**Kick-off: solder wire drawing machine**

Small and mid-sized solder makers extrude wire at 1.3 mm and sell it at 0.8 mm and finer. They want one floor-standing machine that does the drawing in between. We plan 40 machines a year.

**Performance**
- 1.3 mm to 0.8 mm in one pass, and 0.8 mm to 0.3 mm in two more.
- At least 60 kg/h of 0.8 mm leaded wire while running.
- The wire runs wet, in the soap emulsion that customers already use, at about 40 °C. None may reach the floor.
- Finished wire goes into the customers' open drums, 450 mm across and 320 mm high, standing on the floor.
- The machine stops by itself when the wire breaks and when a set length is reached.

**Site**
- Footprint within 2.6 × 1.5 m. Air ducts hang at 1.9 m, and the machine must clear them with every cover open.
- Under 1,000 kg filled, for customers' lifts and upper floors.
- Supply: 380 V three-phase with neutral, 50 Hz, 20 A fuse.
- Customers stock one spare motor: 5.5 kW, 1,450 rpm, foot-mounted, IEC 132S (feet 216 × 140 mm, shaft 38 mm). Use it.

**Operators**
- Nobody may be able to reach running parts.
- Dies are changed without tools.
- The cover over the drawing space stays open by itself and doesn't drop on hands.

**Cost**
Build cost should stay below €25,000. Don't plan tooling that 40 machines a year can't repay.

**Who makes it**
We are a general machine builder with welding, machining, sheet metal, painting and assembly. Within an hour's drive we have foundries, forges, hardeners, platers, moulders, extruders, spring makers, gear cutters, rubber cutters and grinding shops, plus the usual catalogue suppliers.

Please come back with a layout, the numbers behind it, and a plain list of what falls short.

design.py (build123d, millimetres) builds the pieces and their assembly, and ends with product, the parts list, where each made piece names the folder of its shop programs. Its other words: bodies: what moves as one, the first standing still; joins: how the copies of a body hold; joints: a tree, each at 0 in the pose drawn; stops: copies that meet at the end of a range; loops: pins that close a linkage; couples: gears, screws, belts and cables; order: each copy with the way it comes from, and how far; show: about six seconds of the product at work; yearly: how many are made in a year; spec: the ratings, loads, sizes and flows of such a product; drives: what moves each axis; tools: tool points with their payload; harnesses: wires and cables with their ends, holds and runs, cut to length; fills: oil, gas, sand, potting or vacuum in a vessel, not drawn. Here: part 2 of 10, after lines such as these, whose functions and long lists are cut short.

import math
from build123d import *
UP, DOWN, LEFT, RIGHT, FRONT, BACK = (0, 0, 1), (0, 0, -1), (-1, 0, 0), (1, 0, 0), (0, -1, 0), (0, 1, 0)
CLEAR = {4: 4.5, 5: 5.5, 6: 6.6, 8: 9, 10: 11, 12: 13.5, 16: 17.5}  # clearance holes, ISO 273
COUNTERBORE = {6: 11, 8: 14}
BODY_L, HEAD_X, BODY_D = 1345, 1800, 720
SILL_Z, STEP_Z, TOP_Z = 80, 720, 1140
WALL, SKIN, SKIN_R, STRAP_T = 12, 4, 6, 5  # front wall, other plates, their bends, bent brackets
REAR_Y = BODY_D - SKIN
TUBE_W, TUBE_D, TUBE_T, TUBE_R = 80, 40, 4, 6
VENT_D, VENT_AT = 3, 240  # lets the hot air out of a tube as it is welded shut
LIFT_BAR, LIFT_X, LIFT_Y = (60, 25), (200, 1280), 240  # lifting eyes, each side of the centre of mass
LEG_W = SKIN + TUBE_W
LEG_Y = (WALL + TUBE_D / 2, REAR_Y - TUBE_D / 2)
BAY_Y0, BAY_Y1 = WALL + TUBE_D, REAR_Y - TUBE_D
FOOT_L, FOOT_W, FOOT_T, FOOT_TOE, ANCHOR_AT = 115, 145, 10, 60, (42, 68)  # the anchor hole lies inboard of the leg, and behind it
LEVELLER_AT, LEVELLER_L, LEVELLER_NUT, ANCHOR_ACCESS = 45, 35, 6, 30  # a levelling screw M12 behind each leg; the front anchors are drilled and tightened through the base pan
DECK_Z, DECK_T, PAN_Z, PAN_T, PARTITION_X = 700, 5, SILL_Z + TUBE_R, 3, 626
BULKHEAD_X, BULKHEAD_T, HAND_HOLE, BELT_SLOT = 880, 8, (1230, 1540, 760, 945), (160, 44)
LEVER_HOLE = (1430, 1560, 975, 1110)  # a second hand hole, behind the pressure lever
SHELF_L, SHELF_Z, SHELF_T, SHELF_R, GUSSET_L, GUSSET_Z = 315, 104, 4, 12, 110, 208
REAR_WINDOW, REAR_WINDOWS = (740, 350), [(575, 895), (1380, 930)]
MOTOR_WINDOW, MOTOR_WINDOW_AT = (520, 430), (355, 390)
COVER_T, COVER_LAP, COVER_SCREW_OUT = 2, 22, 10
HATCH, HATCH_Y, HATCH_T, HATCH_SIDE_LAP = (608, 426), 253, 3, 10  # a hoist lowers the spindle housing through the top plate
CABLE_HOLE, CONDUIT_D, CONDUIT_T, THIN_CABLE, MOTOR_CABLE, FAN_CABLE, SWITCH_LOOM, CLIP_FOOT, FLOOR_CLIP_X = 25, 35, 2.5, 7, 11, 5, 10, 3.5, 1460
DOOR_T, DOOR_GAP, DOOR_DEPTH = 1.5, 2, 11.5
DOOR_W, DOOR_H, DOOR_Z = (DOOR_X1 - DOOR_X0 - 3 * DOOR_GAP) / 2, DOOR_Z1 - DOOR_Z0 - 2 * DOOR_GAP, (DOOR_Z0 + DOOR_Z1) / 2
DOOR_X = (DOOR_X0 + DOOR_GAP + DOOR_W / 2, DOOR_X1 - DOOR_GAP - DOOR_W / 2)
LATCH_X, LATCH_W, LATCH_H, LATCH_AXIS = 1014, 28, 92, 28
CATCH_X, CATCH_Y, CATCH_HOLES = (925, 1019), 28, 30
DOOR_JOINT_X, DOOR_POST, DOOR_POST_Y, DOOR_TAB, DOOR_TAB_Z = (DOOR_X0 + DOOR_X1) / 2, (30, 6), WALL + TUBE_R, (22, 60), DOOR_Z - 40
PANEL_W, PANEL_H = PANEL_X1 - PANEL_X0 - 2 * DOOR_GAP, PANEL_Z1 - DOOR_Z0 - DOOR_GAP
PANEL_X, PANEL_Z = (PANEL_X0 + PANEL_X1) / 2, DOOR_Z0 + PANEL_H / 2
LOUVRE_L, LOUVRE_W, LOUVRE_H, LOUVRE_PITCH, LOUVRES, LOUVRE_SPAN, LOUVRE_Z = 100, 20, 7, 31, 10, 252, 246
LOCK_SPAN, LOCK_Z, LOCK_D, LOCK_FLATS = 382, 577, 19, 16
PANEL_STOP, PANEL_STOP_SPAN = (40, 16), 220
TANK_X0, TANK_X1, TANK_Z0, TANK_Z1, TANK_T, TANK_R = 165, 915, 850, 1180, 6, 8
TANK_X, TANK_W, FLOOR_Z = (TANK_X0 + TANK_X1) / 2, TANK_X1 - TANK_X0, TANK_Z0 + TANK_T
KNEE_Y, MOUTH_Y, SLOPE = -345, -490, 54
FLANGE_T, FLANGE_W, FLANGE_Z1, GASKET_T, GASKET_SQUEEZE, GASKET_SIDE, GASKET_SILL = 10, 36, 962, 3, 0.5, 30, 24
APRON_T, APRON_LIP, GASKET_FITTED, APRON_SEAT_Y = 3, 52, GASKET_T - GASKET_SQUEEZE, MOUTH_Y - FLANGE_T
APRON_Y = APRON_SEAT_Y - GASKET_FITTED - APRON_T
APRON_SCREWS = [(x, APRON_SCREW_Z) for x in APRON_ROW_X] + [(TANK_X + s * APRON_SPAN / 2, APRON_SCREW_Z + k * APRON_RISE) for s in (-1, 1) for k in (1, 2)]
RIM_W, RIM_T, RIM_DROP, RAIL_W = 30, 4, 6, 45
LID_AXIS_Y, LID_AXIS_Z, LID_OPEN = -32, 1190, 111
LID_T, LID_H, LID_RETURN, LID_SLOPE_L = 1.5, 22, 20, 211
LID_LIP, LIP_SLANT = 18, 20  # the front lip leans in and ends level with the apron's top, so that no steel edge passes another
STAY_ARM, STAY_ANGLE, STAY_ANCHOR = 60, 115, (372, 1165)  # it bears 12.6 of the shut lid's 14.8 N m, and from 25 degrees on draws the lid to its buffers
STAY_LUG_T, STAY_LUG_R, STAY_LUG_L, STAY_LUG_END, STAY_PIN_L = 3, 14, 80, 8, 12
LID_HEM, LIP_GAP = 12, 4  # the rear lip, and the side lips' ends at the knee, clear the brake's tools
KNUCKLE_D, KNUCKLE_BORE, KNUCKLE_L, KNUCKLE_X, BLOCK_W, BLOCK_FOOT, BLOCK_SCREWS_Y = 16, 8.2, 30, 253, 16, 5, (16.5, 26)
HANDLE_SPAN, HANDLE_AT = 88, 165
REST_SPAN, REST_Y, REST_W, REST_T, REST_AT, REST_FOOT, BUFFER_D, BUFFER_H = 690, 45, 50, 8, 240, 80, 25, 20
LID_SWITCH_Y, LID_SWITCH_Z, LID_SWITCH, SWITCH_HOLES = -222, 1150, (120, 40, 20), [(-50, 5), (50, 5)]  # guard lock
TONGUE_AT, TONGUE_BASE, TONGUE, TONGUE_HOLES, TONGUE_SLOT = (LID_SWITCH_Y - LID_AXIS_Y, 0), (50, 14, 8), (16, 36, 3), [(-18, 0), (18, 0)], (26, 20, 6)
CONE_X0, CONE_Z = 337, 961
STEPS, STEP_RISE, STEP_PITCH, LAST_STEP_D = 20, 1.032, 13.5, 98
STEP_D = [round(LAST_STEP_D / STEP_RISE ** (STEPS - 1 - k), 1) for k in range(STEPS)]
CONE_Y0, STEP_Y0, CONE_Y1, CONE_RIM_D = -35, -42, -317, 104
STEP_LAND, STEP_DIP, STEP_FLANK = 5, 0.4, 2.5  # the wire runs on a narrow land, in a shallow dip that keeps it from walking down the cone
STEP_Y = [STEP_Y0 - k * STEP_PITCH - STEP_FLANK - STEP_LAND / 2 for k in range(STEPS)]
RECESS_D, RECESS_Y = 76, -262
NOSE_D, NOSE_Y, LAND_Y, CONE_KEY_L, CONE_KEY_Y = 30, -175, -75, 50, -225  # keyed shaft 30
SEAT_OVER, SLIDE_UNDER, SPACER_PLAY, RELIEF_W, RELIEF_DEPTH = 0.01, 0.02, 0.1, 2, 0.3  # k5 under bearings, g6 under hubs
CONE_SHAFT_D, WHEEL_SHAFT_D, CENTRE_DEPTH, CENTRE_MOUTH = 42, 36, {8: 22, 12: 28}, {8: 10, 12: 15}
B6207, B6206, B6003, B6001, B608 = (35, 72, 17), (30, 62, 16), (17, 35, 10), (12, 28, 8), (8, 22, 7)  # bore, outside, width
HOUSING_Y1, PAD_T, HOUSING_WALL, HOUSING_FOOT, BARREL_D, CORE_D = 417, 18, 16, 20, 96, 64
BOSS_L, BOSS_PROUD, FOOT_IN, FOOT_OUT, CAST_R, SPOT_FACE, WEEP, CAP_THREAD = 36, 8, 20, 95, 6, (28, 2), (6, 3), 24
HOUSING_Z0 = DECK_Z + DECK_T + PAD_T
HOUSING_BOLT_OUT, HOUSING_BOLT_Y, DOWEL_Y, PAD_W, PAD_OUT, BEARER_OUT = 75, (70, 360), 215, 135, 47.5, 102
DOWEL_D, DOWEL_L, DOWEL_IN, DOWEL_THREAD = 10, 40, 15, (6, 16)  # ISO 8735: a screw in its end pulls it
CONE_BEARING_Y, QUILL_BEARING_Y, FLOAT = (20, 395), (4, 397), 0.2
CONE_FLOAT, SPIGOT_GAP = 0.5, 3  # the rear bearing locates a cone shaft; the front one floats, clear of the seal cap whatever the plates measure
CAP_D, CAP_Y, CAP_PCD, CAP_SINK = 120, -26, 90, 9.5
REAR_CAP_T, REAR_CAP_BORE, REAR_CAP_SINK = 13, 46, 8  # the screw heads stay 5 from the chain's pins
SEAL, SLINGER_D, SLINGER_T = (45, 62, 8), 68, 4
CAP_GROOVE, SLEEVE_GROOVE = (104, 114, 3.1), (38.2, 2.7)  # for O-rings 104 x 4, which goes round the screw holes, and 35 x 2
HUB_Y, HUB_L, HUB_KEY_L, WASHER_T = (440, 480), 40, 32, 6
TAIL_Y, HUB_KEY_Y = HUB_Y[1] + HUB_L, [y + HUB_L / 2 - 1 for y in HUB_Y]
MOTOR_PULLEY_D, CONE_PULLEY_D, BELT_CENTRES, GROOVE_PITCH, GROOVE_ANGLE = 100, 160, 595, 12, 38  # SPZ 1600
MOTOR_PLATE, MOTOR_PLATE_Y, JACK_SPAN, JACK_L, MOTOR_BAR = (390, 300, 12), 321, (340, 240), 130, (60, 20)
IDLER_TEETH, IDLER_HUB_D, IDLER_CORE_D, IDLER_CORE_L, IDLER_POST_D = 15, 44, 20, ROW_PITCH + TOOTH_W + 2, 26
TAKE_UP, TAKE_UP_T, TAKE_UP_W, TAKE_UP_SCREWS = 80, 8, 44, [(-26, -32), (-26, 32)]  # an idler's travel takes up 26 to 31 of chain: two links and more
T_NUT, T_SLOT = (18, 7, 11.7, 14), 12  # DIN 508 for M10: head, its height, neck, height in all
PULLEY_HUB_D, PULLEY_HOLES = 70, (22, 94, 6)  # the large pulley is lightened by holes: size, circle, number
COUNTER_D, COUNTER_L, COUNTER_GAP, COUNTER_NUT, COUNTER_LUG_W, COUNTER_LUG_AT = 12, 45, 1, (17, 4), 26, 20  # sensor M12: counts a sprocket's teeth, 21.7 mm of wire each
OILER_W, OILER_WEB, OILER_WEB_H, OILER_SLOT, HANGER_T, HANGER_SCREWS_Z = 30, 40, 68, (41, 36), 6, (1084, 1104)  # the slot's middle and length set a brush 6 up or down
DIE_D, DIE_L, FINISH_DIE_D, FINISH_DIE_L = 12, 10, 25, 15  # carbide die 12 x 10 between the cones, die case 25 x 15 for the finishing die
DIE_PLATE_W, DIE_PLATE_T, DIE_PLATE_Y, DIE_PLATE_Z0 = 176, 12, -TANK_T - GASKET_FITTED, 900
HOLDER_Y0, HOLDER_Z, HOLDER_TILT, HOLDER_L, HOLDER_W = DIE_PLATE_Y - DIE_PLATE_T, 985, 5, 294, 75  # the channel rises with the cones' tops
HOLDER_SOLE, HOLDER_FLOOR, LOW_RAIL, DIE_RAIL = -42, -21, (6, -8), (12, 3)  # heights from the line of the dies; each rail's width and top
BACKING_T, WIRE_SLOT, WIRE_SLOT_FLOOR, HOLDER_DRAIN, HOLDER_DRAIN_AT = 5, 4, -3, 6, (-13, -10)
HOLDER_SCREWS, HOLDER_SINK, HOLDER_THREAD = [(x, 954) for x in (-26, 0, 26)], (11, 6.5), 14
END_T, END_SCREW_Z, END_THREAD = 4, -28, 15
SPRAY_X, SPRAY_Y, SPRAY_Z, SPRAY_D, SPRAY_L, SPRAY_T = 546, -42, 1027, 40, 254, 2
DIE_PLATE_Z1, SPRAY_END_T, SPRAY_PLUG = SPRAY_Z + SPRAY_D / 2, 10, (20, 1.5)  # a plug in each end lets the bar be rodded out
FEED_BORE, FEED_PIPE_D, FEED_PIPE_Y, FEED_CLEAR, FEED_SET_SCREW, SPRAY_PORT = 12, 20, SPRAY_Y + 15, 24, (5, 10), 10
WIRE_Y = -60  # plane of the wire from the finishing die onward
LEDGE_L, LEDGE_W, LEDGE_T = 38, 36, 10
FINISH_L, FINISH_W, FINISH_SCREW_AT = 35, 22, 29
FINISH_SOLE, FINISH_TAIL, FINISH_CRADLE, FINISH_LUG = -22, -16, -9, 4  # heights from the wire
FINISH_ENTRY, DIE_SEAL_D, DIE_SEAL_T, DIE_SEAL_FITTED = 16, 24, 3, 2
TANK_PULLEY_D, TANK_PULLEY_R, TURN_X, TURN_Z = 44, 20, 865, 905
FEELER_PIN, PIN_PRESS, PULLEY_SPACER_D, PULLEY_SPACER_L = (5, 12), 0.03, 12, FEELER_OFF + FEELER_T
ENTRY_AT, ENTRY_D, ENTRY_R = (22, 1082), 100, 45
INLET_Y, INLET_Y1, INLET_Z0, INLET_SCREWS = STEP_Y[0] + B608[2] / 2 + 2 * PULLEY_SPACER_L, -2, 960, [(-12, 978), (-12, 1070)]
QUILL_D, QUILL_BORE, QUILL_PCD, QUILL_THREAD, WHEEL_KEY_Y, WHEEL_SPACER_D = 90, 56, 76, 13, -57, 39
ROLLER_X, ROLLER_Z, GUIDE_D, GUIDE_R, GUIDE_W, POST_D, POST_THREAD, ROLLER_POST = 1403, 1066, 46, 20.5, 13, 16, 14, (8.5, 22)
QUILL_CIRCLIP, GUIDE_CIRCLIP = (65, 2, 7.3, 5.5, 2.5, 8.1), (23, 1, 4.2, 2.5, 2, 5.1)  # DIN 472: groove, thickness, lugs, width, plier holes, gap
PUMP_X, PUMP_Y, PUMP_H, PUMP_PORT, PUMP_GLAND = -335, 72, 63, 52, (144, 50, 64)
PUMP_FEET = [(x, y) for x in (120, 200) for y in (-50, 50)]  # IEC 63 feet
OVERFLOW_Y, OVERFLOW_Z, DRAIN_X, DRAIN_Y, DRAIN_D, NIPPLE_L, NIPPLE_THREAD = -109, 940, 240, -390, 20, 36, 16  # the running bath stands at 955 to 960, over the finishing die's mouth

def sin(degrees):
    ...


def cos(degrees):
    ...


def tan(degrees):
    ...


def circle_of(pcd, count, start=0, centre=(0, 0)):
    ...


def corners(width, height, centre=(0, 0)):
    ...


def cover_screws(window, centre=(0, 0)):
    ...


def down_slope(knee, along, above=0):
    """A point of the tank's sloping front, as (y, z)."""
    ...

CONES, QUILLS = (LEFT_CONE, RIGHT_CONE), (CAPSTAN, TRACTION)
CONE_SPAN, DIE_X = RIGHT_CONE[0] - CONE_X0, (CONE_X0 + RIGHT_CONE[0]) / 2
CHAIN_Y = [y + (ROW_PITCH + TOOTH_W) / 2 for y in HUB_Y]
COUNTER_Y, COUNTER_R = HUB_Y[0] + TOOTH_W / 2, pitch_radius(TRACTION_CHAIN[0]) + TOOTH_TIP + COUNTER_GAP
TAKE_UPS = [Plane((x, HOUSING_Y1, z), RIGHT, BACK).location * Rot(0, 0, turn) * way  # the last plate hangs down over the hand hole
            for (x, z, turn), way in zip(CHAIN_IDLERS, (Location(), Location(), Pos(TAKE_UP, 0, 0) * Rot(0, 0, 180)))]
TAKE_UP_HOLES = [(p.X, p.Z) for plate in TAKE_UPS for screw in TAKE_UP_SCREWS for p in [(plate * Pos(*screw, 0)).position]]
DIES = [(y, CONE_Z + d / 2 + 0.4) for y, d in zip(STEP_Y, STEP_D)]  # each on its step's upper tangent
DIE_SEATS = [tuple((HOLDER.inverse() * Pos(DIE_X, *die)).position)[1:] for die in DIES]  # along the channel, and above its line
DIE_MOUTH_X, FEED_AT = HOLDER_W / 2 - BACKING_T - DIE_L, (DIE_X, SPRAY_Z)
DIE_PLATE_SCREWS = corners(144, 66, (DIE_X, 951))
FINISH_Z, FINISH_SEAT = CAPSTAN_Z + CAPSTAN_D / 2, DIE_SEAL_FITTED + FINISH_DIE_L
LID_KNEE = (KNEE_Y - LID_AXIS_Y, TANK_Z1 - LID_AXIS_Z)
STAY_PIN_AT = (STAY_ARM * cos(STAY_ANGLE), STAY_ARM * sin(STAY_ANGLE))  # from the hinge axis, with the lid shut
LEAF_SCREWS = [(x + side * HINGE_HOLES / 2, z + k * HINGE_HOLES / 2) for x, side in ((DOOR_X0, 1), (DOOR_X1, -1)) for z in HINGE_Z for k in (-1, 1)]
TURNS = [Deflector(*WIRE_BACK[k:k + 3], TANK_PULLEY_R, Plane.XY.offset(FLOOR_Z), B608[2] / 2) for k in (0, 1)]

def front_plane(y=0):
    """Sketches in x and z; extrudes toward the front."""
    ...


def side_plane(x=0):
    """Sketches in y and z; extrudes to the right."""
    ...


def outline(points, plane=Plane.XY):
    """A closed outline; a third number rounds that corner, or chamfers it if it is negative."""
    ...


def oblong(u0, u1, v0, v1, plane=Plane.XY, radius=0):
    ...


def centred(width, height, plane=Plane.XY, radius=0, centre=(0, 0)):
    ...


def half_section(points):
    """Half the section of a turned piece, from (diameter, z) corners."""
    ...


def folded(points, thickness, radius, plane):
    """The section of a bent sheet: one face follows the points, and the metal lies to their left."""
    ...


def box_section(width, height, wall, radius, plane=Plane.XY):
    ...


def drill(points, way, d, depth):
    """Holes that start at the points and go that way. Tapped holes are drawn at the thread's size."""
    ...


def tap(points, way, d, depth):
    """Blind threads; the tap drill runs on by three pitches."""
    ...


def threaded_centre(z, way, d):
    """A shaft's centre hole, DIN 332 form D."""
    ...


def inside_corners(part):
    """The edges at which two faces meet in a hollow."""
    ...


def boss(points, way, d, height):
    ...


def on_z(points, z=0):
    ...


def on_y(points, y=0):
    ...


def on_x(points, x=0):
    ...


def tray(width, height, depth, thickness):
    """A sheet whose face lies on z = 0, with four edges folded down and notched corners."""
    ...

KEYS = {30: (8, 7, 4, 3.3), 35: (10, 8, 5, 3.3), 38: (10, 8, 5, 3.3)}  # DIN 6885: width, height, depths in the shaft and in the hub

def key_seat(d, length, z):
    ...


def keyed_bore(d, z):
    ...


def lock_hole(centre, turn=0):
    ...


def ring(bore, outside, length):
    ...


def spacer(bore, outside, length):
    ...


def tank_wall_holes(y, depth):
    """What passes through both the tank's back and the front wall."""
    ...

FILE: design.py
def make_bulkhead():  # carries the quills' rear ends
    low, floor, end, top = DECK_Z + DECK_T, STEP_Z + SKIN, HEAD_X - SKIN, TOP_Z - SKIN
    with BuildPart() as bulkhead:
        extrude(outline([(BULKHEAD_X, low), (BODY_L - 10, low), (BODY_L - 10, floor), (end - 12, floor), (end, floor + 12), (end, top), (BULKHEAD_X, top)], front_plane()), BULKHEAD_T)
        for hole in (HAND_HOLE, LEVER_HOLE):
            extrude(oblong(*hole, front_plane(), 20), BULKHEAD_T, mode=Mode.SUBTRACT)
        extrude(centred(LIFT_BAR[0] + 1, 2 * LIFT_BAR[1], front_plane(), centre=(LIFT_X[1], top)), BULKHEAD_T, mode=Mode.SUBTRACT)  # lifting beam
        drill(on_y(QUILLS), FRONT, QUILL_D, BULKHEAD_T)  # bored in line with the front wall's seats after welding
        drill(on_y(TAKE_UP_HOLES[2:]), FRONT, 8, BULKHEAD_T)
        for plate in TAKE_UPS[1:]:  # room for the idlers' nuts
            extrude(oblong(-15, TAKE_UP + 15, -13, 13, Plane(Pos(0, -HOUSING_Y1, 0) * plate), 5), -BULKHEAD_T, mode=Mode.SUBTRACT)
    return bulkhead.part


def frame_tube(length, holes=()):
    with BuildPart() as tube:
        extrude(box_section(TUBE_W, TUBE_D, TUBE_T, TUBE_R), length)
        drill([(0, -TUBE_D / 2, VENT_AT)], BACK, VENT_D, TUBE_D)
        if holes:
            drill(holes, LEFT, 4, TUBE_T)
    return tube.part


def make_leg():
    return frame_tube(DECK_Z - FOOT_T)


def make_rail():
    return frame_tube(BODY_L - 2 * LEG_W)


def make_door_rail():  # tapped for the door catches
    return frame_tube(BODY_L - 2 * LEG_W, [(TUBE_W / 2, CATCH_Y - LEG_Y[0], x + s * CATCH_HOLES / 2 - LEG_W) for x in CATCH_X for s in (-1, 1)])


def make_bearer():
    return frame_tube(BAY_Y1 - BAY_Y0)


def make_conduit():  # takes power cables across the storage bay
    return ring(CONDUIT_D - 2 * CONDUIT_T, CONDUIT_D, BODY_L - SKIN - PARTITION_X - PAN_T)


def make_foot():  # turned over for the right side
    with BuildPart() as foot:
        extrude(oblong(-FOOT_L / 2, FOOT_L / 2, -FOOT_TOE, FOOT_W - FOOT_TOE, radius=4), FOOT_T)
        drill(on_z([ANCHOR_AT]), UP, CLEAR[10], FOOT_T)
        drill([(0, LEVELLER_AT, 0)], UP, 12, FOOT_T)  # levelling screw
    return foot.part


def make_motor_bar():
    with BuildPart() as bar:
        extrude(oblong(-MOTOR_BAR[0] / 2, MOTOR_BAR[0] / 2, BAY_Y0, BAY_Y1), -MOTOR_BAR[1])
        drill([(0, MOTOR_PLATE_Y + s * JACK_SPAN[1] / 2, 0) for s in (-1, 1)], DOWN, 16, MOTOR_BAR[1])
    return bar.part


def make_lifting_beam():
    with BuildPart() as beam:
        extrude(oblong(-LIFT_BAR[0] / 2, LIFT_BAR[0] / 2, WALL, REAR_Y), -LIFT_BAR[1])
        drill([(0, LIFT_Y, 0)], DOWN, EYE_BOLT_D, LIFT_BAR[1])
    return beam.part


def pad_outline():
    return centred(PAD_W, 370, radius=5)


def make_housing_pad():  # milled level after welding
    x = HOUSING_BOLT_OUT - PAD_OUT
    with BuildPart() as pad:
        extrude(pad_outline(), PAD_T)
        drill([(x, y - DOWEL_Y, 0) for y in HOUSING_BOLT_Y], UP, 12, PAD_T)
        drill([(x, 0, 0)], UP, DOWEL_D - PIN_PRESS, PAD_T)
    return pad.part


def make_shelf():
    with BuildPart() as shelf:
        extrude(folded([(BODY_D, SILL_Z), (BODY_D, SHELF_Z), (0, SHELF_Z), (0, SILL_Z)], SHELF_T, SHELF_T, side_plane()), -SHELF_L)
        fillet(shelf.edges().filter_by(Axis.Y).group_by(Axis.Z)[0].group_by(Axis.X)[0], SHELF_R)
        drill([(PUMP_X + x, PUMP_Y + y, SHELF_Z) for x, y in PUMP_FEET], DOWN, CLEAR[6], SHELF_T)
    return shelf.part


# ---------------------------------------------------------------- Doors and covers

def door(side):
    middle = DOOR_X[side]
    with BuildPart() as leaf:
        tray(DOOR_W, DOOR_H, DOOR_DEPTH, DOOR_T)
        drill([(x - middle, z - DOOR_Z, 0) for x, z in LEAF_SCREWS[4 * side:4 * side + 4]], DOWN, CLEAR[5], DOOR_T)
        if side:
            extrude(centred(LATCH_W - 3.6, LATCH_H - 7.6, centre=(LATCH_X - middle, 0)), -DOOR_T, mode=Mode.SUBTRACT)
    return leaf.part


def make_left_door():
    return door(0)


def make_right_door():
    return door(1)


def make_door_post():  # stands behind the doors' meeting edges; the latch catches behind it
    with BuildPart() as bar:
        extrude(oblong(-DOOR_POST[0] / 2, DOOR_POST[0] / 2, 0, DOOR_POST[1]), DECK_Z - SILL_Z - 2 * TUBE_W)
    return bar.part


def make_door_tab():  # welded inside the left door's edge; it reaches behind the right door, which so holds both shut
    root = -DOOR_GAP / 2 - DOOR_T
    with BuildPart() as tab:
        extrude(folded([(root, 2 * DOOR_T + 0.5), (root, DOOR_DEPTH + COVER_T), (root + DOOR_TAB[0], DOOR_DEPTH + COVER_T)], COVER_T, COVER_T, Plane.XY), DOOR_TAB[1] / 2, both=True)
    return tab.part


def make_louvred_panel():
    with BuildPart() as hood:
        extrude(outline([(0, 0), (LOUVRE_W, 0), (0, LOUVRE_H)], Plane.YZ), LOUVRE_L / 2, both=True)
        extrude(outline([(-LOUVRE_L / 2, 0), (LOUVRE_L / 2, 0), (LOUVRE_L / 2 - LOUVRE_H, LOUVRE_H), (LOUVRE_H - LOUVRE_L / 2, LOUVRE_H)], Plane.XZ), -LOUVRE_W, mode=Mode.INTERSECT)
    slits = [(s * LOUVRE_SPAN / 2, LOUVRE_Z - PANEL_Z + k * LOUVRE_PITCH) for s in (-1, 1) for k in range(LOUVRES)]
    with BuildPart() as panel:
        tray(PANEL_W, PANEL_H, WALL, DOOR_T)
        with Locations(*on_z(slits)):
            add(hood.part)
        with Locations(*on_z(slits, -DOOR_T)):
            add(hood.part, mode=Mode.SUBTRACT)
        for s in (-1, 1):
            extrude(lock_hole((s * LOCK_SPAN / 2, LOCK_Z - PANEL_Z), 90), -DOOR_T, mode=Mode.SUBTRACT)
    return panel.part


def make_panel_hook():  # drops behind the opening's lower edge
    with BuildPart() as hook:
        extrude(oblong(-20, 20, -5, 10, radius=2), -COVER_T)
    return hook.part


def make_panel_stop():  # welded behind the opening's edge; the locks and hooks hold the panel against it
    with BuildPart() as stop:
        extrude(centred(*PANEL_STOP, radius=2), SKIN)
    return stop.part


def rear_cover(window, vents):
    with BuildPart() as cover:
        with BuildSketch():
            RectangleRounded(window[0] + 2 * COVER_LAP, window[1] + 2 * COVER_LAP, 6)
            if vents:
                with GridLocations(130, 16, 3, vents):
                    SlotOverall(100, 6, mode=Mode.SUBTRACT)
        extrude(amount=COVER_T)
        drill(on_z(cover_screws(window)), UP, CLEAR[4] + 0.5, COVER_T)  # wide, for the welded wall's drift
    return cover.part


def make_chain_cover():
    return rear_cover(REAR_WINDOW, 0)


def make_motor_cover():
    return rear_cover(MOTOR_WINDOW, 12)


def make_hatch_cover():
    with BuildPart() as cover:
        extrude(centred(HATCH[0] + 2 * HATCH_SIDE_LAP, HATCH[1] + 2 * COVER_LAP, radius=6), HATCH_T)
        drill(on_z(cover_screws(HATCH)), UP, CLEAR[4] + 0.5, HATCH_T)
    return cover.part


# ---------------------------------------------------------------- Tank and lid

def apron_line(off):
    """Lip, fold and foot of the apron as (y, z), so far off the tank's front edges."""
    fold = down_slope((KNEE_Y, TANK_Z1), (KNEE_Y - APRON_SEAT_Y + off - off * sin(SLOPE)) / cos(SLOPE), off)
    return [down_slope(fold, -APRON_LIP + (GASKET_FITTED + APRON_T - off) * tan(45 - SLOPE / 2)), fold, (APRON_SEAT_Y - off, TANK_Z0)]


def make_tank_shell():
    knee = (KNEE_Y, TANK_Z1)
    with BuildPart() as shell:
        extrude(folded([(TANK_X0, TANK_Z1), (TANK_X0, TANK_Z0), (TANK_X1, TANK_Z0), (TANK_X1, TANK_Z1)], TANK_T, TANK_R, front_plane()), -APRON_SEAT_Y)
        extrude(outline([knee, (APRON_SEAT_Y, TANK_Z1), apron_line(0)[1]], side_plane(TANK_X0)), TANK_W, mode=Mode.SUBTRACT)
        extrude(oblong(APRON_SEAT_Y, MOUTH_Y, TANK_Z0, FLANGE_Z1, side_plane(TANK_X0)), TANK_W, mode=Mode.SUBTRACT)  # the apron's flange is let in flush
        drill(on_x(DIES[:1], TANK_X0), RIGHT, 12, TANK_T)  # inlet eyelet
        drill([(TANK_X0, OVERFLOW_Y, OVERFLOW_Z)], RIGHT, 32, TANK_T)
        drill(on_x(INLET_SCREWS, TANK_X0), RIGHT, 6, TANK_T)
        drill([(TANK_X0, LID_SWITCH_Y + y, LID_SWITCH_Z - z) for y, z in SWITCH_HOLES], RIGHT, 4, TANK_T)
        drill([(TANK_X1, WIRE_Y, FINISH_Z)], LEFT, FINISH_ENTRY, TANK_T)
        drill([(DRAIN_X, DRAIN_Y, TANK_Z0)], UP, DRAIN_D, TANK_T)
    return shell.part


def make_tank_back():
    x0, x1, top = TANK_X0 + TANK_T, TANK_X1 - TANK_T, TANK_Z1 - TANK_T
    with BuildPart() as back:
        extrude(outline([(x0, FLOOR_Z, TANK_R), (x1, FLOOR_Z, TANK_R), (x1, top), (x0, top)], front_plane()), TANK_T)
        tank_wall_holes(-TANK_T, TANK_T)
        drill(on_y(DIE_PLATE_SCREWS), FRONT, CLEAR[8], TANK_T)
    return back.part


def make_hinge_rail():
    with BuildPart() as rail:
        extrude(oblong(TANK_T - TANK_W / 2, TANK_W / 2 - TANK_T, -RAIL_W, 0), -TANK_T)
        drill([(s * (KNUCKLE_X - BLOCK_W / 2), LID_AXIS_Y + y, 0) for s in (-1, 1) for y in BLOCK_SCREWS_Y], DOWN, 5, TANK_T)
    return rail.part


def make_tank_rim():
    knee = (KNEE_Y, TANK_Z1)
    with BuildPart() as rim:
        extrude(folded([(-RAIL_W, TANK_Z1 - RIM_DROP), (KNEE_Y + RIM_DROP * tan(SLOPE / 2), TANK_Z1 - RIM_DROP), down_slope(knee, LID_SLOPE_L - 4, -RIM_DROP)], RIM_T, RIM_T, side_plane()), RIM_W)
    return rim.part


def make_apron_flange():
    with BuildPart() as flange:
        extrude(oblong(TANK_X0, TANK_X1, TANK_Z0, FLANGE_Z1, front_plane()), FLANGE_T)
        extrude(oblong(TANK_X0 + FLANGE_W, TANK_X1 - FLANGE_W, TANK_Z0 + FLANGE_W, TANK_Z1, front_plane(), 8), FLANGE_T, mode=Mode.SUBTRACT)
        drill(on_y(APRON_SCREWS), FRONT, 6, FLANGE_T)
    return flange.part


def make_apron_gasket():  # 50 Shore A; its ends run on up the side walls' edges, under the apron's lip
    with BuildPart() as gasket:
        extrude(folded(apron_line(GASKET_T - GASKET_SQUEEZE / 2), GASKET_T, GASKET_T, side_plane(TANK_X0)), TANK_W)
        extrude(oblong(TANK_X0 + GASKET_SIDE, TANK_X1 - GASKET_SIDE, TANK_Z0 + GASKET_SILL, TANK_Z1, front_plane(), 8), -APRON_Y, mode=Mode.SUBTRACT)
        drill(on_y(APRON_SCREWS), FRONT, CLEAR[6], -APRON_Y)
    return gasket.part


def make_apron():
    with BuildPart() as apron:
        extrude(folded(apron_line(GASKET_FITTED + APRON_T), APRON_T, APRON_T, side_plane(TANK_X0)), TANK_W)
        drill(on_y(APRON_SCREWS, APRON_Y), BACK, CLEAR[6], APRON_T)
    return apron.part


def on_lip(down, inside=0):
    """A point (y, z) so far down the shut lid's front lip, and so far inside its outer face."""
    return down_slope(LID_KNEE, LID_SLOPE_L - down * sin(LIP_SLANT) - inside * cos(LIP_SLANT), LID_H - down * cos(LIP_SLANT) + inside * sin(LIP_SLANT))


def lid_profile():
    """The lid's outside about its hinge axis, shut, from the rear lower edge over the top to the front upper edge."""
    rear, (knee_y, low) = -KNUCKLE_D / 2, LID_KNEE
    return [(rear, low), (rear, low + LID_H), (knee_y - LID_H * tan(SLOPE / 2), low + LID_H), on_lip(0)]


def make_lid():
    rear, *top = lid_profile()
    with BuildPart() as lid:
        extrude(folded([(rear[0] - LID_HEM, rear[1]), rear, *top, on_lip(LID_LIP)], LID_T, LID_T, Plane.YZ), TANK_W / 2 - LID_T, both=True)
        drill([(s * HANDLE_SPAN / 2, *down_slope(LID_KNEE, HANDLE_AT, LID_H + 1)) for s in (-1, 1)], (0, sin(SLOPE), -cos(SLOPE)), CLEAR[5], LID_T + 2)
    return lid.part


def make_lid_rib():  # stitched along the lid's top; the gas spring pulls at its horn
    _, (rear, top), (knee, _), _ = lid_profile()
    rear, knee = rear - 2 * LID_T, knee + 2 * LID_T
    with BuildPart() as rib:
        extrude(outline([(rear, top), (rear, STAY_PIN_AT[1] + STAY_LUG_R + 2, STAY_LUG_R), (knee, top + STAY_LUG_END, 5), (knee, top)], Plane.YZ), STAY_LUG_T / 2, both=True)
        drill(on_x([STAY_PIN_AT], -STAY_LUG_T / 2), RIGHT, 6, STAY_LUG_T)
    return rib.part


def make_stay_lug():  # anchors the gas spring on the hatch cover
    foot = TOP_Z + HATCH_T - STAY_ANCHOR[1]
    with BuildPart() as lug:
        extrude(outline([(-STAY_LUG_R, foot), (STAY_LUG_L, foot), (STAY_LUG_L, foot + STAY_LUG_END, 5), (-STAY_LUG_R, STAY_LUG_R + 6, STAY_LUG_R)], Plane.YZ), STAY_LUG_T / 2, both=True)
        drill([(-STAY_LUG_T / 2, 0, 0)], RIGHT, 6, STAY_LUG_T)
    return lug.part


def make_right_cheek():
    bend, edge, (rear, *top) = 2 * LID_T, TANK_W / 2, lid_profile()
    lip, mitre = [(edge - LID_RETURN, 0), (edge, 0), (edge, 2 * bend)], LIP_GAP + LID_RETURN * tan(SLOPE / 2)
    with BuildPart() as cheek:
        extrude(outline([(rear[0], rear[1] + bend), *[(*p, bend) for p in top], on_lip((LID_H - bend) / cos(LIP_SLANT)), (LID_KNEE[0] - bend * tan(SLOPE / 2), rear[1] + bend)], side_plane(edge)), -LID_T)
        start = rear[0] - LID_HEM - 0.5
        extrude(folded(lip, LID_T, LID_T, Plane((0, start, rear[1]), RIGHT, FRONT)), start - LID_KNEE[0] - LIP_GAP)
        extrude(folded(lip, LID_T, LID_T, Plane((0, *down_slope(LID_KNEE, LIP_GAP)), RIGHT, (0, -cos(SLOPE), -sin(SLOPE)))), LID_SLOPE_L - LID_H * tan(LIP_SLANT) - LIP_GAP - 2)
        for side, square in ((1, UP), (-1, (0, -sin(SLOPE), cos(SLOPE)))):  # the lips are mitred, as they meet in the flat
            extrude(outline([(edge - bend, side * LIP_GAP), (edge - LID_RETURN, side * LIP_GAP), (edge - LID_RETURN, side * mitre)], Plane((0, *LID_KNEE), RIGHT, square)), LID_T, mode=Mode.SUBTRACT)
    return cheek.part


def make_left_cheek():
    with BuildPart() as cheek:
        add(make_right_cheek())
        mirror(about=Plane.YZ, mode=Mode.REPLACE)
        drill([(-TANK_W / 2, TONGUE_AT[0] + y, TONGUE_AT[1]) for y, _ in TONGUE_HOLES], RIGHT, CLEAR[4], LID_T)
    return cheek.part


def make_lid_knuckle():
    return ring(KNUCKLE_BORE, KNUCKLE_D, KNUCKLE_L - 0.5)


def make_hinge_block():
    low, half = LID_KNEE[1], KNUCKLE_D / 2 - 0.5
    with BuildPart() as block:
        extrude(outline([(-half, low), (-LID_AXIS_Y, low), (-LID_AXIS_Y, low + BLOCK_FOOT), (half, low + BLOCK_FOOT, 4.5), (half, half, half - 0.5), (-half, half, half - 0.5)], Plane.YZ), BLOCK_W / 2, both=True)
        drill([(-BLOCK_W / 2, 0, 0)], RIGHT, 6, BLOCK_W)
        drill([(0, y, low) for y in BLOCK_SCREWS_Y], UP, CLEAR[5], BLOCK_FOOT)
    return block.part


def behind_lid(along, off):
    """A point (y, z) that lies so far along the open lid and so far behind its top."""
    off += LID_KNEE[1] + LID_H
    return LID_AXIS_Y - along * cos(LID_OPEN) + off * sin(LID_OPEN), LID_AXIS_Z + along * sin(LID_OPEN) + off * cos(LID_OPEN)


def make_lid_rest():
    tip = behind_lid(REST_AT + 20, BUFFER_H)
    knee = (REST_Y, tip[1] + (tip[0] - REST_Y) * tan(LID_OPEN))
    with BuildPart() as rest:
        extrude(folded([tip, knee, (REST_Y, TOP_Z), (REST_Y + REST_FOOT, TOP_Z)], REST_T, REST_T + 2, Plane.YZ), REST_W / 2, both=True)
        drill([(0, *behind_lid(REST_AT, BUFFER_H - 1))], (0, sin(LID_OPEN), cos(LID_OPEN)), 6, REST_T + 2)
    return rest.part


# ---------------------------------------------------------------- Cones and their spindles

HOUSING_AXES, HOUSING_LUGS, HOUSING_SOLE = [(s * CONE_SPAN / 2, 0) for s in (-1, 1)], [(x - DIE_X, z - CONE_Z) for x, z in TAKE_UP_HOLES[:2]], HOUSING_Z0 - CONE_Z


def housing_casting(stock=0):
    """As cast, with this much stock on its soles, end faces and bores."""
    half, y0, y1 = CONE_SPAN / 2, WALL + BOSS_PROUD, HOUSING_Y1 - BOSS_PROUD
    sole, top = HOUSING_SOLE - stock, HOUSING_SOLE + HOUSING_FOOT + SPOT_FACE[1]
    with BuildPart() as casting:
        for y in (y0 + HOUSING_WALL, y1):
            extrude(oblong(-half - 45, half + 45, HOUSING_SOLE + 10, 30, front_plane(y)), HOUSING_WALL)  # end walls
            extrude(centred(220, 110, front_plane(y), 40, (0, HOUSING_SOLE / 2 - 10)), HOUSING_WALL, mode=Mode.SUBTRACT)  # sling windows
        boss(on_y(HOUSING_LUGS, y1), BACK, IDLER_POST_D, BOSS_PROUD + stock)  # for the cone chain's take-up plate
        boss(on_y(HOUSING_AXES, y0), BACK, BARREL_D, y1 - y0)
        boss(on_y(HOUSING_AXES, WALL - stock) + on_y(HOUSING_AXES, HOUSING_Y1 - BOSS_L), BACK, CAP_D, BOSS_L + stock)
        for s in (-1, 1):
            inner, outer = s * (half - FOOT_IN), s * (half + FOOT_OUT)
            extrude(centred(HOUSING_WALL, -HOUSING_SOLE, front_plane(y1), centre=(s * half, HOUSING_SOLE / 2)), y1 - y0)  # web
            extrude(outline([(inner, sole), (outer, sole), (outer, top, 4), (inner, top, 4)], front_plane(y1)), y1 - y0, dir=FRONT)  # foot
        fillet(inside_corners(casting.part), CAST_R)
        drill(on_y(HOUSING_AXES, WALL - stock), BACK, CORE_D - 2 * stock, HOUSING_Y1 - WALL + 2 * stock)
    return casting.part


def weep_channel(x):
    """Leads what passes the lip seal down and out, ahead of the bearing: corners as (x, z)."""
    return [(x + s * WEEP[0] / 2, z) for s, z in ((-1, -CAP_D / 2 - 5), (1, -CAP_D / 2 - 5), (1, -20), (-1, -20))]

def make_spindle_housing():  # one casting, bored in line; housing seat 6207
    feet, seat = [s * (CONE_SPAN / 2 + HOUSING_BOLT_OUT) for s in (-1, 1)], HOUSING_SOLE + HOUSING_FOOT
    bolts, screws = [(x, y) for x in feet for y in HOUSING_BOLT_Y], [p for axis in HOUSING_AXES for p in circle_of(CAP_PCD, 4, 45, axis)]
    with BuildPart() as housing:
        add(housing_casting())
        drill(on_z(bolts, HOUSING_SOLE), UP, CLEAR[12], HOUSING_FOOT)
        drill(on_z(bolts, seat), UP, *SPOT_FACE)
        drill([(x, DOWEL_Y, HOUSING_SOLE) for x in feet], UP, DOWEL_D, HOUSING_FOOT + SPOT_FACE[1])
        for x, _ in HOUSING_AXES:
            extrude(outline(weep_channel(x), front_plane(WALL)), -WEEP[1], mode=Mode.SUBTRACT)
        drill(on_y(HOUSING_AXES, WALL), BACK, B6207[1], CONE_BEARING_Y[0] + B6207[2] + CONE_FLOAT - WALL)
        drill(on_y(HOUSING_AXES, HOUSING_Y1), FRONT, B6207[1], HOUSING_Y1 - CONE_BEARING_Y[1])
        tap(on_y(screws, WALL), BACK, 8, CAP_THREAD)
        tap(on_y(screws, HOUSING_Y1), FRONT, 8, CAP_THREAD)
        drill(on_y(HOUSING_LUGS, HOUSING_Y1), FRONT, 8, HOUSING_WALL + BOSS_PROUD)
    return housing.part


CONE_KEYWAY = [(0, -KEYS[NOSE_D][0] / 2), *[(NOSE_D / 2 + KEYS[NOSE_D][3], s * KEYS[NOSE_D][0] / 2, 0.5) for s in (-1, 1)], (0, KEYS[NOSE_D][0] / 2)]


def cone_steps():
    """Crest and land of each step, and the start of the rim, as (diameter, y)."""
    steps = []
    for d, y in zip(STEP_D, STEP_Y):
        steps += [(d + 2 * STEP_DIP, y + STEP_LAND / 2 + STEP_FLANK), (d, y + STEP_LAND / 2), (d, y - STEP_LAND / 2)]
    return [*steps, (CONE_RIM_D, STEP_Y0 - STEPS * STEP_PITCH)]


def make_cone():
    steps = cone_steps()
    with BuildPart() as cone:
        revolve(half_section([(0, NOSE_Y - 2), (B6207[0], NOSE_Y - 2, -0.8), (B6207[0], CONE_Y0), (steps[0][0], CONE_Y0, -0.5), *steps, (CONE_RIM_D, CONE_Y1, -1),
                              (RECESS_D, CONE_Y1, -4), (RECESS_D, RECESS_Y, 2), (0, RECESS_Y)]), Axis.Z)
        drill([(0, 0, RECESS_Y)], UP, NOSE_D, CONE_Y0 - RECESS_Y)  # keyed hub 30
        extrude(outline(CONE_KEYWAY, Plane.XY.offset(RECESS_Y)), CONE_Y0 - RECESS_Y, mode=Mode.SUBTRACT)
    return cone.part


def journals(bearing, places, middle):
    """A shaft from its front bearing to its tail: each seat ends in a relief at its shoulder."""
    d, _, width = bearing
    seat, slide, root = d + SEAT_OVER, d - SLIDE_UNDER, d - 2 * RELIEF_DEPTH
    front, rear = [[(slide, y + s * (width + 1)), (seat, y + s * width), (seat, y + s * RELIEF_W), (root, y + s * RELIEF_W), (root, y), (middle, y, -0.5)] for y, s in ((places[0] + width, -1), (places[1], 1))]
    return [*front, *rear[::-1], (slide, TAIL_Y - 2, -1), (0, TAIL_Y - 2)]


def make_cone_shaft():  # shaft seat 6207; the cone sits on the nose and on a land at its rear
    nose, land, tip = NOSE_D - SLIDE_UNDER, B6207[0] - SLIDE_UNDER, RECESS_Y + 2
    with BuildPart() as shaft:
        revolve(half_section([(0, tip), (nose, tip, -1), (nose, NOSE_Y), (B6207[0] - 1, NOSE_Y + 4), (B6207[0] - 1, LAND_Y - 1), (land, LAND_Y), *journals(B6207, CONE_BEARING_Y, CONE_SHAFT_D)]), Axis.Z)
        extrude(key_seat(NOSE_D, CONE_KEY_L, CONE_KEY_Y), 10, mode=Mode.SUBTRACT)
        for y in HUB_KEY_Y:
            extrude(key_seat(B6207[0], HUB_KEY_L, y), 10, mode=Mode.SUBTRACT)
        threaded_centre(tip, UP, 12)
        threaded_centre(TAIL_Y - 2, DOWN, 12)
    return shaft.part


def make_seal_cap():
    face, spigot, end, (inner, outer, depth) = -TANK_T, B6207[1] - 0.05, CONE_BEARING_Y[0] - SPIGOT_GAP, CAP_GROOVE
    groove = [(outer, face), (outer, face - depth), (inner, face - depth), (inner, face)]
    with BuildPart() as cap:
        revolve(half_section([(SEAL[1], CAP_Y + 1.2), (SEAL[1] + 1, CAP_Y), (CAP_D, CAP_Y, -1.5), (CAP_D, face), *groove, (spigot, face), (spigot, end, -1), (CORE_D, end), (CORE_D, end - 8),
                              (54, end - 8), (54, CAP_Y + SEAL[2]), (SEAL[1], CAP_Y + SEAL[2])]), Axis.Z)
        drill(on_z(circle_of(CAP_PCD, 4, 45), CAP_Y), UP, CLEAR[8], face - CAP_Y)
        drill(on_z(circle_of(CAP_PCD, 4, 45), CAP_Y), UP, COUNTERBORE[8], CAP_SINK)
        drill([(0, 0, WALL + 0.5)], BACK, 4, CAP_D / 2)  # weep hole
    return cap.part


def make_slinger():  # the lip seal runs on its sleeve, and an O-ring seals it to the shaft
    bore, back, end, (recess, depth) = B6207[0], CONE_Y0 + SLINGER_T, CONE_BEARING_Y[0], SLEEVE_GROOVE
    with BuildPart() as slinger:
        revolve(half_section([(bore, CONE_Y0 + depth), (recess, CONE_Y0 + depth, 0.5), (recess, CONE_Y0), (SLINGER_D, CONE_Y0), (SLINGER_D, back), (SEAL[0] + 2, back), (SEAL[0], back + 1),
                              (SEAL[0], end - 3), (SEAL[0] - 2, end), (bore, end, -1)]), Axis.Z)
    return slinger.part


def make_rear_cap():  # clamps the locating bearing
    spigot, end = B6207[1] - 0.05, CONE_BEARING_Y[1] + B6207[2] - HOUSING_Y1
    with BuildPart() as cap:
        revolve(half_section([(REAR_CAP_BORE, 0), (CORE_D, 0), (CORE_D, end), (spigot, end, -1), (spigot, 0), (CAP_D, 0, -0.5), (CAP_D, REAR_CAP_T, -1), (REAR_CAP_BORE, REAR_CAP_T)]), Axis.Z)
        drill(on_z(circle_of(CAP_PCD, 4, 45)), UP, CLEAR[8], REAR_CAP_T)
        drill(on_z(circle_of(CAP_PCD, 4, 45), REAR_CAP_T), DOWN, COUNTERBORE[8], REAR_CAP_SINK)
    return cap.part


def make_cone_spacer():
    return spacer(B6207[0] + SPACER_PLAY, SEAL[0], HUB_Y[0] - CONE_BEARING_Y[1] - B6207[2])


def make_end_washer():
    return ring(CLEAR[12], 48, WASHER_T)


# ---------------------------------------------------------------- Belt and chain drive

def wedge_half_width(above_pitch):
    return 4.25 + above_pitch * tan(GROOVE_ANGLE / 2)  # V pulley SPZ


def v_pulley(pitch_d, bore, length):
    rim, root, grooves = pitch_d + 4, pitch_d - 18, []
    for z in (HUB_L / 2 + k * GROOVE_PITCH for k in (-1, 0, 1)):
        grooves += [(rim, z - wedge_half_width(2)), (root, z - wedge_half_width(-9)), (root, z + wedge_half_width(-9)), (rim, z + wedge_half_width(2))]
    hub = [(PULLEY_HUB_D, HUB_L, 2), (PULLEY_HUB_D, length, -1)] if length > HUB_L else []
    with BuildPart() as pulley:
        revolve(half_section([(bore, 0, -1), (rim, 0, -0.5), *grooves, (rim, HUB_L, -0.5), *hub, (bore, length)]), Axis.Z)
        extrude(keyed_bore(bore, 0), length, mode=Mode.SUBTRACT)
    return pulley.part


def make_motor_pulley():  # keyed hub 38
    with BuildPart() as pulley:
        add(v_pulley(MOTOR_PULLEY_D, IEC_MOTOR_FOOT_D, IEC_MOTOR_FOOT_E))
        drill([(0, 0, HUB_L + 20)], RIGHT, 8, PULLEY_HUB_D / 2)  # set screw on the key
    return pulley.part


def make_cone_pulley():  # keyed hub 35
    with BuildPart() as pulley:
        add(v_pulley(CONE_PULLEY_D, B6207[0], HUB_L))
        drill(on_z(circle_of(*PULLEY_HOLES[1:])), UP, PULLEY_HOLES[0], HUB_L)
    return pulley.part


def motor_feet():
    return corners(IEC_MOTOR_FOOT_A, IEC_MOTOR_FOOT_B)  # IEC 132S base


def make_motor_plate():
    with BuildPart() as plate:
        extrude(centred(*MOTOR_PLATE[:2], radius=10), -MOTOR_PLATE[2])
        drill(on_z(motor_feet()), DOWN, CLEAR[10], MOTOR_PLATE[2])
        drill(on_z(corners(*JACK_SPAN)), DOWN, CLEAR[16], MOTOR_PLATE[2])
    return plate.part


def make_take_up_plate():  # the idler is pushed along the slot against the chain, and clamped by its bolt
    (x, y), half, spare = TAKE_UP_SCREWS[1], TAKE_UP_W / 2, T_NUT[0] / 2 + 3
    side = [(x - 13, y + 13, 8), (x + 13, y + 13, 8), (10, half, 10), (TAKE_UP + 2 * spare, half, 8)]
    with BuildPart() as plate:
        extrude(outline([(u, -v, r) for u, v, r in side] + side[::-1]), TAKE_UP_T)
        extrude(oblong(-spare, TAKE_UP + spare, -T_SLOT / 2, T_SLOT / 2, radius=2), TAKE_UP_T, mode=Mode.SUBTRACT)
        drill(on_z(TAKE_UP_SCREWS), UP, CLEAR[8], TAKE_UP_T)
    return plate.part


def take_up_post(row):
    return spacer(WASHERS[10][0], IDLER_POST_D, CHAIN_Y[row] - IDLER_CORE_L / 2 - HOUSING_Y1 - TAKE_UP_T)


def make_short_take_up_post():
    return take_up_post(0)


def make_long_take_up_post():
    return take_up_post(1)


def make_counter_lug():  # sensor bracket M12
    half, root = COUNTER_LUG_W / 2, HOUSING_Y1 - COUNTER_Y
    with BuildPart() as lug:
        extrude(outline([(root, -half), (half, -half, 5), (half, half, 5), (root, half)]), SKIN)
        drill([(0, 0, 0)], UP, COUNTER_D + 0.5, SKIN)
    return lug.part


def make_oiler_hanger():  # welded under the top plate, behind the hatch
    with BuildPart() as hanger:
        extrude(oblong(-OILER_W / 2, OILER_W / 2, HANGER_SCREWS_Z[0] - 10, TOP_Z - SKIN, front_plane()), HANGER_T)
        drill([(0, 0, z) for z in HANGER_SCREWS_Z], FRONT, 6, HANGER_T)
    return hanger.part


def make_oiler_bracket():
    with BuildPart() as bracket:
        extrude(folded([(-OILER_W / 2, 0), (OILER_WEB, 0), (OILER_WEB, OILER_WEB_H)], SKIN, SKIN, Plane.YZ), OILER_W / 2, both=True)
        drill([(0, 0, 0)], UP, CLEAR[12], SKIN)
        with BuildSketch(front_plane(OILER_WEB)):
            with Locations((0, OILER_SLOT[0])):
                SlotCenterToCenter(OILER_SLOT[1], CLEAR[6], rotation=90)
        extrude(amount=SKIN, mode=Mode.SUBTRACT)
    return bracket.part


# ---------------------------------------------------------------- Dies, guides and spray bar

def die_plate_blank(thickness):
    extrude(oblong(-DIE_PLATE_W / 2, DIE_PLATE_W / 2, DIE_PLATE_Z0, DIE_PLATE_Z1, front_plane(), 3), thickness)
    drill([(x - DIE_X, 0, z) for x, z in DIE_PLATE_SCREWS], FRONT, CLEAR[8], thickness)


def make_die_plate():
    with BuildPart() as plate:
        die_plate_blank(DIE_PLATE_T)
        drill(on_y(HOLDER_SCREWS), FRONT, CLEAR[6], DIE_PLATE_T)
        drill(on_y(HOLDER_SCREWS), FRONT, *HOLDER_SINK)
        drill([(0, 0, SPRAY_Z)], FRONT, FEED_PIPE_D, DIE_PLATE_T)
        drill([(0, -DIE_PLATE_T / 2, DIE_PLATE_Z1)], DOWN, FEED_SET_SCREW[0], DIE_PLATE_Z1 - SPRAY_Z)  # a set screw holds the spray bar by its feed pipe
    return plate.part


def make_die_plate_gasket():  # 70 Shore A; it seals round the screws, and hugs the feed pipe
    with BuildPart() as gasket:
        die_plate_blank(GASKET_T)
        drill([(0, 0, SPRAY_Z)], FRONT, FEED_PIPE_D - 0.5, GASKET_T)
    return gasket.part


def make_die_holder():  # an open channel: the wires pass over its low rail, and pull their dies home into the seats in the other
    half, (low_w, low_top), (rail_w, top), rear = HOLDER_W / 2, LOW_RAIL, DIE_RAIL, Plane.XZ.rotated((HOLDER_TILT, 0, 0))
    section = [(-half, HOLDER_SOLE), (half, HOLDER_SOLE), (half, top), (half - rail_w, top), (half - rail_w, HOLDER_FLOOR), (low_w - half, HOLDER_FLOOR), (low_w - half, low_top), (-half, low_top)]
    with BuildPart() as holder:
        extrude(outline(section, front_plane(-HOLDER_L)), HOLDER_L + half, dir=BACK)
        split(bisect_by=rear)
        drill(on_x(DIE_SEATS, DIE_MOUTH_X), RIGHT, DIE_D, DIE_L)
        for y, _ in DIE_SEATS:  # wire slots
            extrude(oblong(y - WIRE_SLOT / 2, y + WIRE_SLOT / 2, WIRE_SLOT_FLOOR, top, side_plane(half)), -BACKING_T, mode=Mode.SUBTRACT)
        drill([(*HOLDER_DRAIN_AT, HOLDER_FLOOR)], DOWN, HOLDER_DRAIN, HOLDER_FLOOR - HOLDER_SOLE)
        tap([rear.from_local_coords((x, z - HOLDER_Z)) for x, z in HOLDER_SCREWS], tuple(rear.z_dir), 6, HOLDER_THREAD)
        tap([(0, -HOLDER_L, END_SCREW_Z)], BACK, 8, END_THREAD)
    return holder.part


def make_die_end_plate():  # turns the nozzle's jets back down the channel
    with BuildPart() as plate:
        extrude(oblong(-HOLDER_W / 2, HOLDER_W / 2, HOLDER_SOLE, DIE_RAIL[1], front_plane(), 2), END_T)
        drill([(0, 0, END_SCREW_Z)], FRONT, CLEAR[8], END_T)
    return plate.part


def make_finishing_ledge():
    half = LEDGE_W / 2
    with BuildPart() as ledge:
        extrude(outline([(0, -half), (LEDGE_L, -half, 3), (LEDGE_L, half, 3), (0, half)]), -LEDGE_T)
        drill([(FINISH_SCREW_AT, 0, 0)], DOWN, 5, LEDGE_T)
    return ledge.part


def make_finishing_holder():  # the die lies in its cradle, against the slotted lug; pushed up to the tank's wall, it squeezes the die's seal
    back = FINISH_SEAT + BACKING_T
    side = [(0, FINISH_SOLE), (FINISH_L, FINISH_SOLE), (FINISH_L, FINISH_TAIL), (back, FINISH_TAIL), (back, FINISH_LUG), (FINISH_SEAT, FINISH_LUG), (FINISH_SEAT, FINISH_CRADLE), (0, FINISH_CRADLE)]
    with BuildPart() as holder:
        extrude(outline(side, front_plane()), FINISH_W / 2, both=True)
        drill([(0, 0, 0)], RIGHT, FINISH_DIE_D, FINISH_SEAT)
        extrude(oblong(-WIRE_SLOT / 2, WIRE_SLOT / 2, WIRE_SLOT_FLOOR, FINISH_LUG, side_plane(FINISH_SEAT)), BACKING_T, mode=Mode.SUBTRACT)
        drill([(FINISH_SCREW_AT, 0, FINISH_TAIL)], DOWN, CLEAR[6], FINISH_TAIL - FINISH_SOLE)  # wide, to line the die up with the capstan
    return holder.part


def make_die_seal():  # closed-cell foam: keeps the bath in, round the finishing die's mouth
    return ring(FINISH_ENTRY, DIE_SEAL_D, DIE_SEAL_T)


def post(deflector, d, nose_d, thread):
    """A pulley's post: the seat is z = 0, and the mitred end is welded on."""
    with BuildPart() as piece:
        revolve(half_section([(0, 0), (nose_d, 0), (nose_d, -3), (d, -3 - (d - nose_d) / 2), (d, -deflector.post - d), (0, -deflector.post - d)]), Axis.Z)
        tap([(0, 0, 0)], DOWN, thread, POST_THREAD)
        split(bisect_by=Plane((0, 0, -deflector.post), z_dir=(sin(deflector.mitre), 0, cos(deflector.mitre))))
    return piece.part


def make_front_tank_post():
    return post(TURNS[0], POST_D, 11.5, 8)


def make_rear_tank_post():
    return post(TURNS[1], POST_D, 11.5, 8)


def bearing_pulley(outside, groove, press):
    """A pulley on one 608 bearing, which lies between a shoulder and a circlip DIN 472."""
    half, seat, bore = GUIDE_W / 2, B608[2] / 2, B608[1] - press
    clip = [(bore, seat + 1.1), (GUIDE_CIRCLIP[0], seat + 1.1), (GUIDE_CIRCLIP[0], seat), (bore, seat)]
    with BuildPart() as pulley:
        revolve(half_section([(19, -half), (outside, -half), *groove, (outside, half), (bore, half), *clip, (bore, -seat), (19, -seat)]), Axis.Z)
    return pulley.part


def wire_pulley(outside, pitch_r):
    root = 2 * pitch_r - 1
    return bearing_pulley(outside, [(outside, -4), (root, -0.6), (root, 0.6), (outside, 4)], 0.05)


def make_wire_pulley():
    return wire_pulley(TANK_PULLEY_D, TANK_PULLEY_R)


def make_entry_pulley():
    return wire_pulley(ENTRY_D, ENTRY_R)


def make_pulley_spacer():
    return ring(ROLLER_POST[0], PULLEY_SPACER_D, PULLEY_SPACER_L)
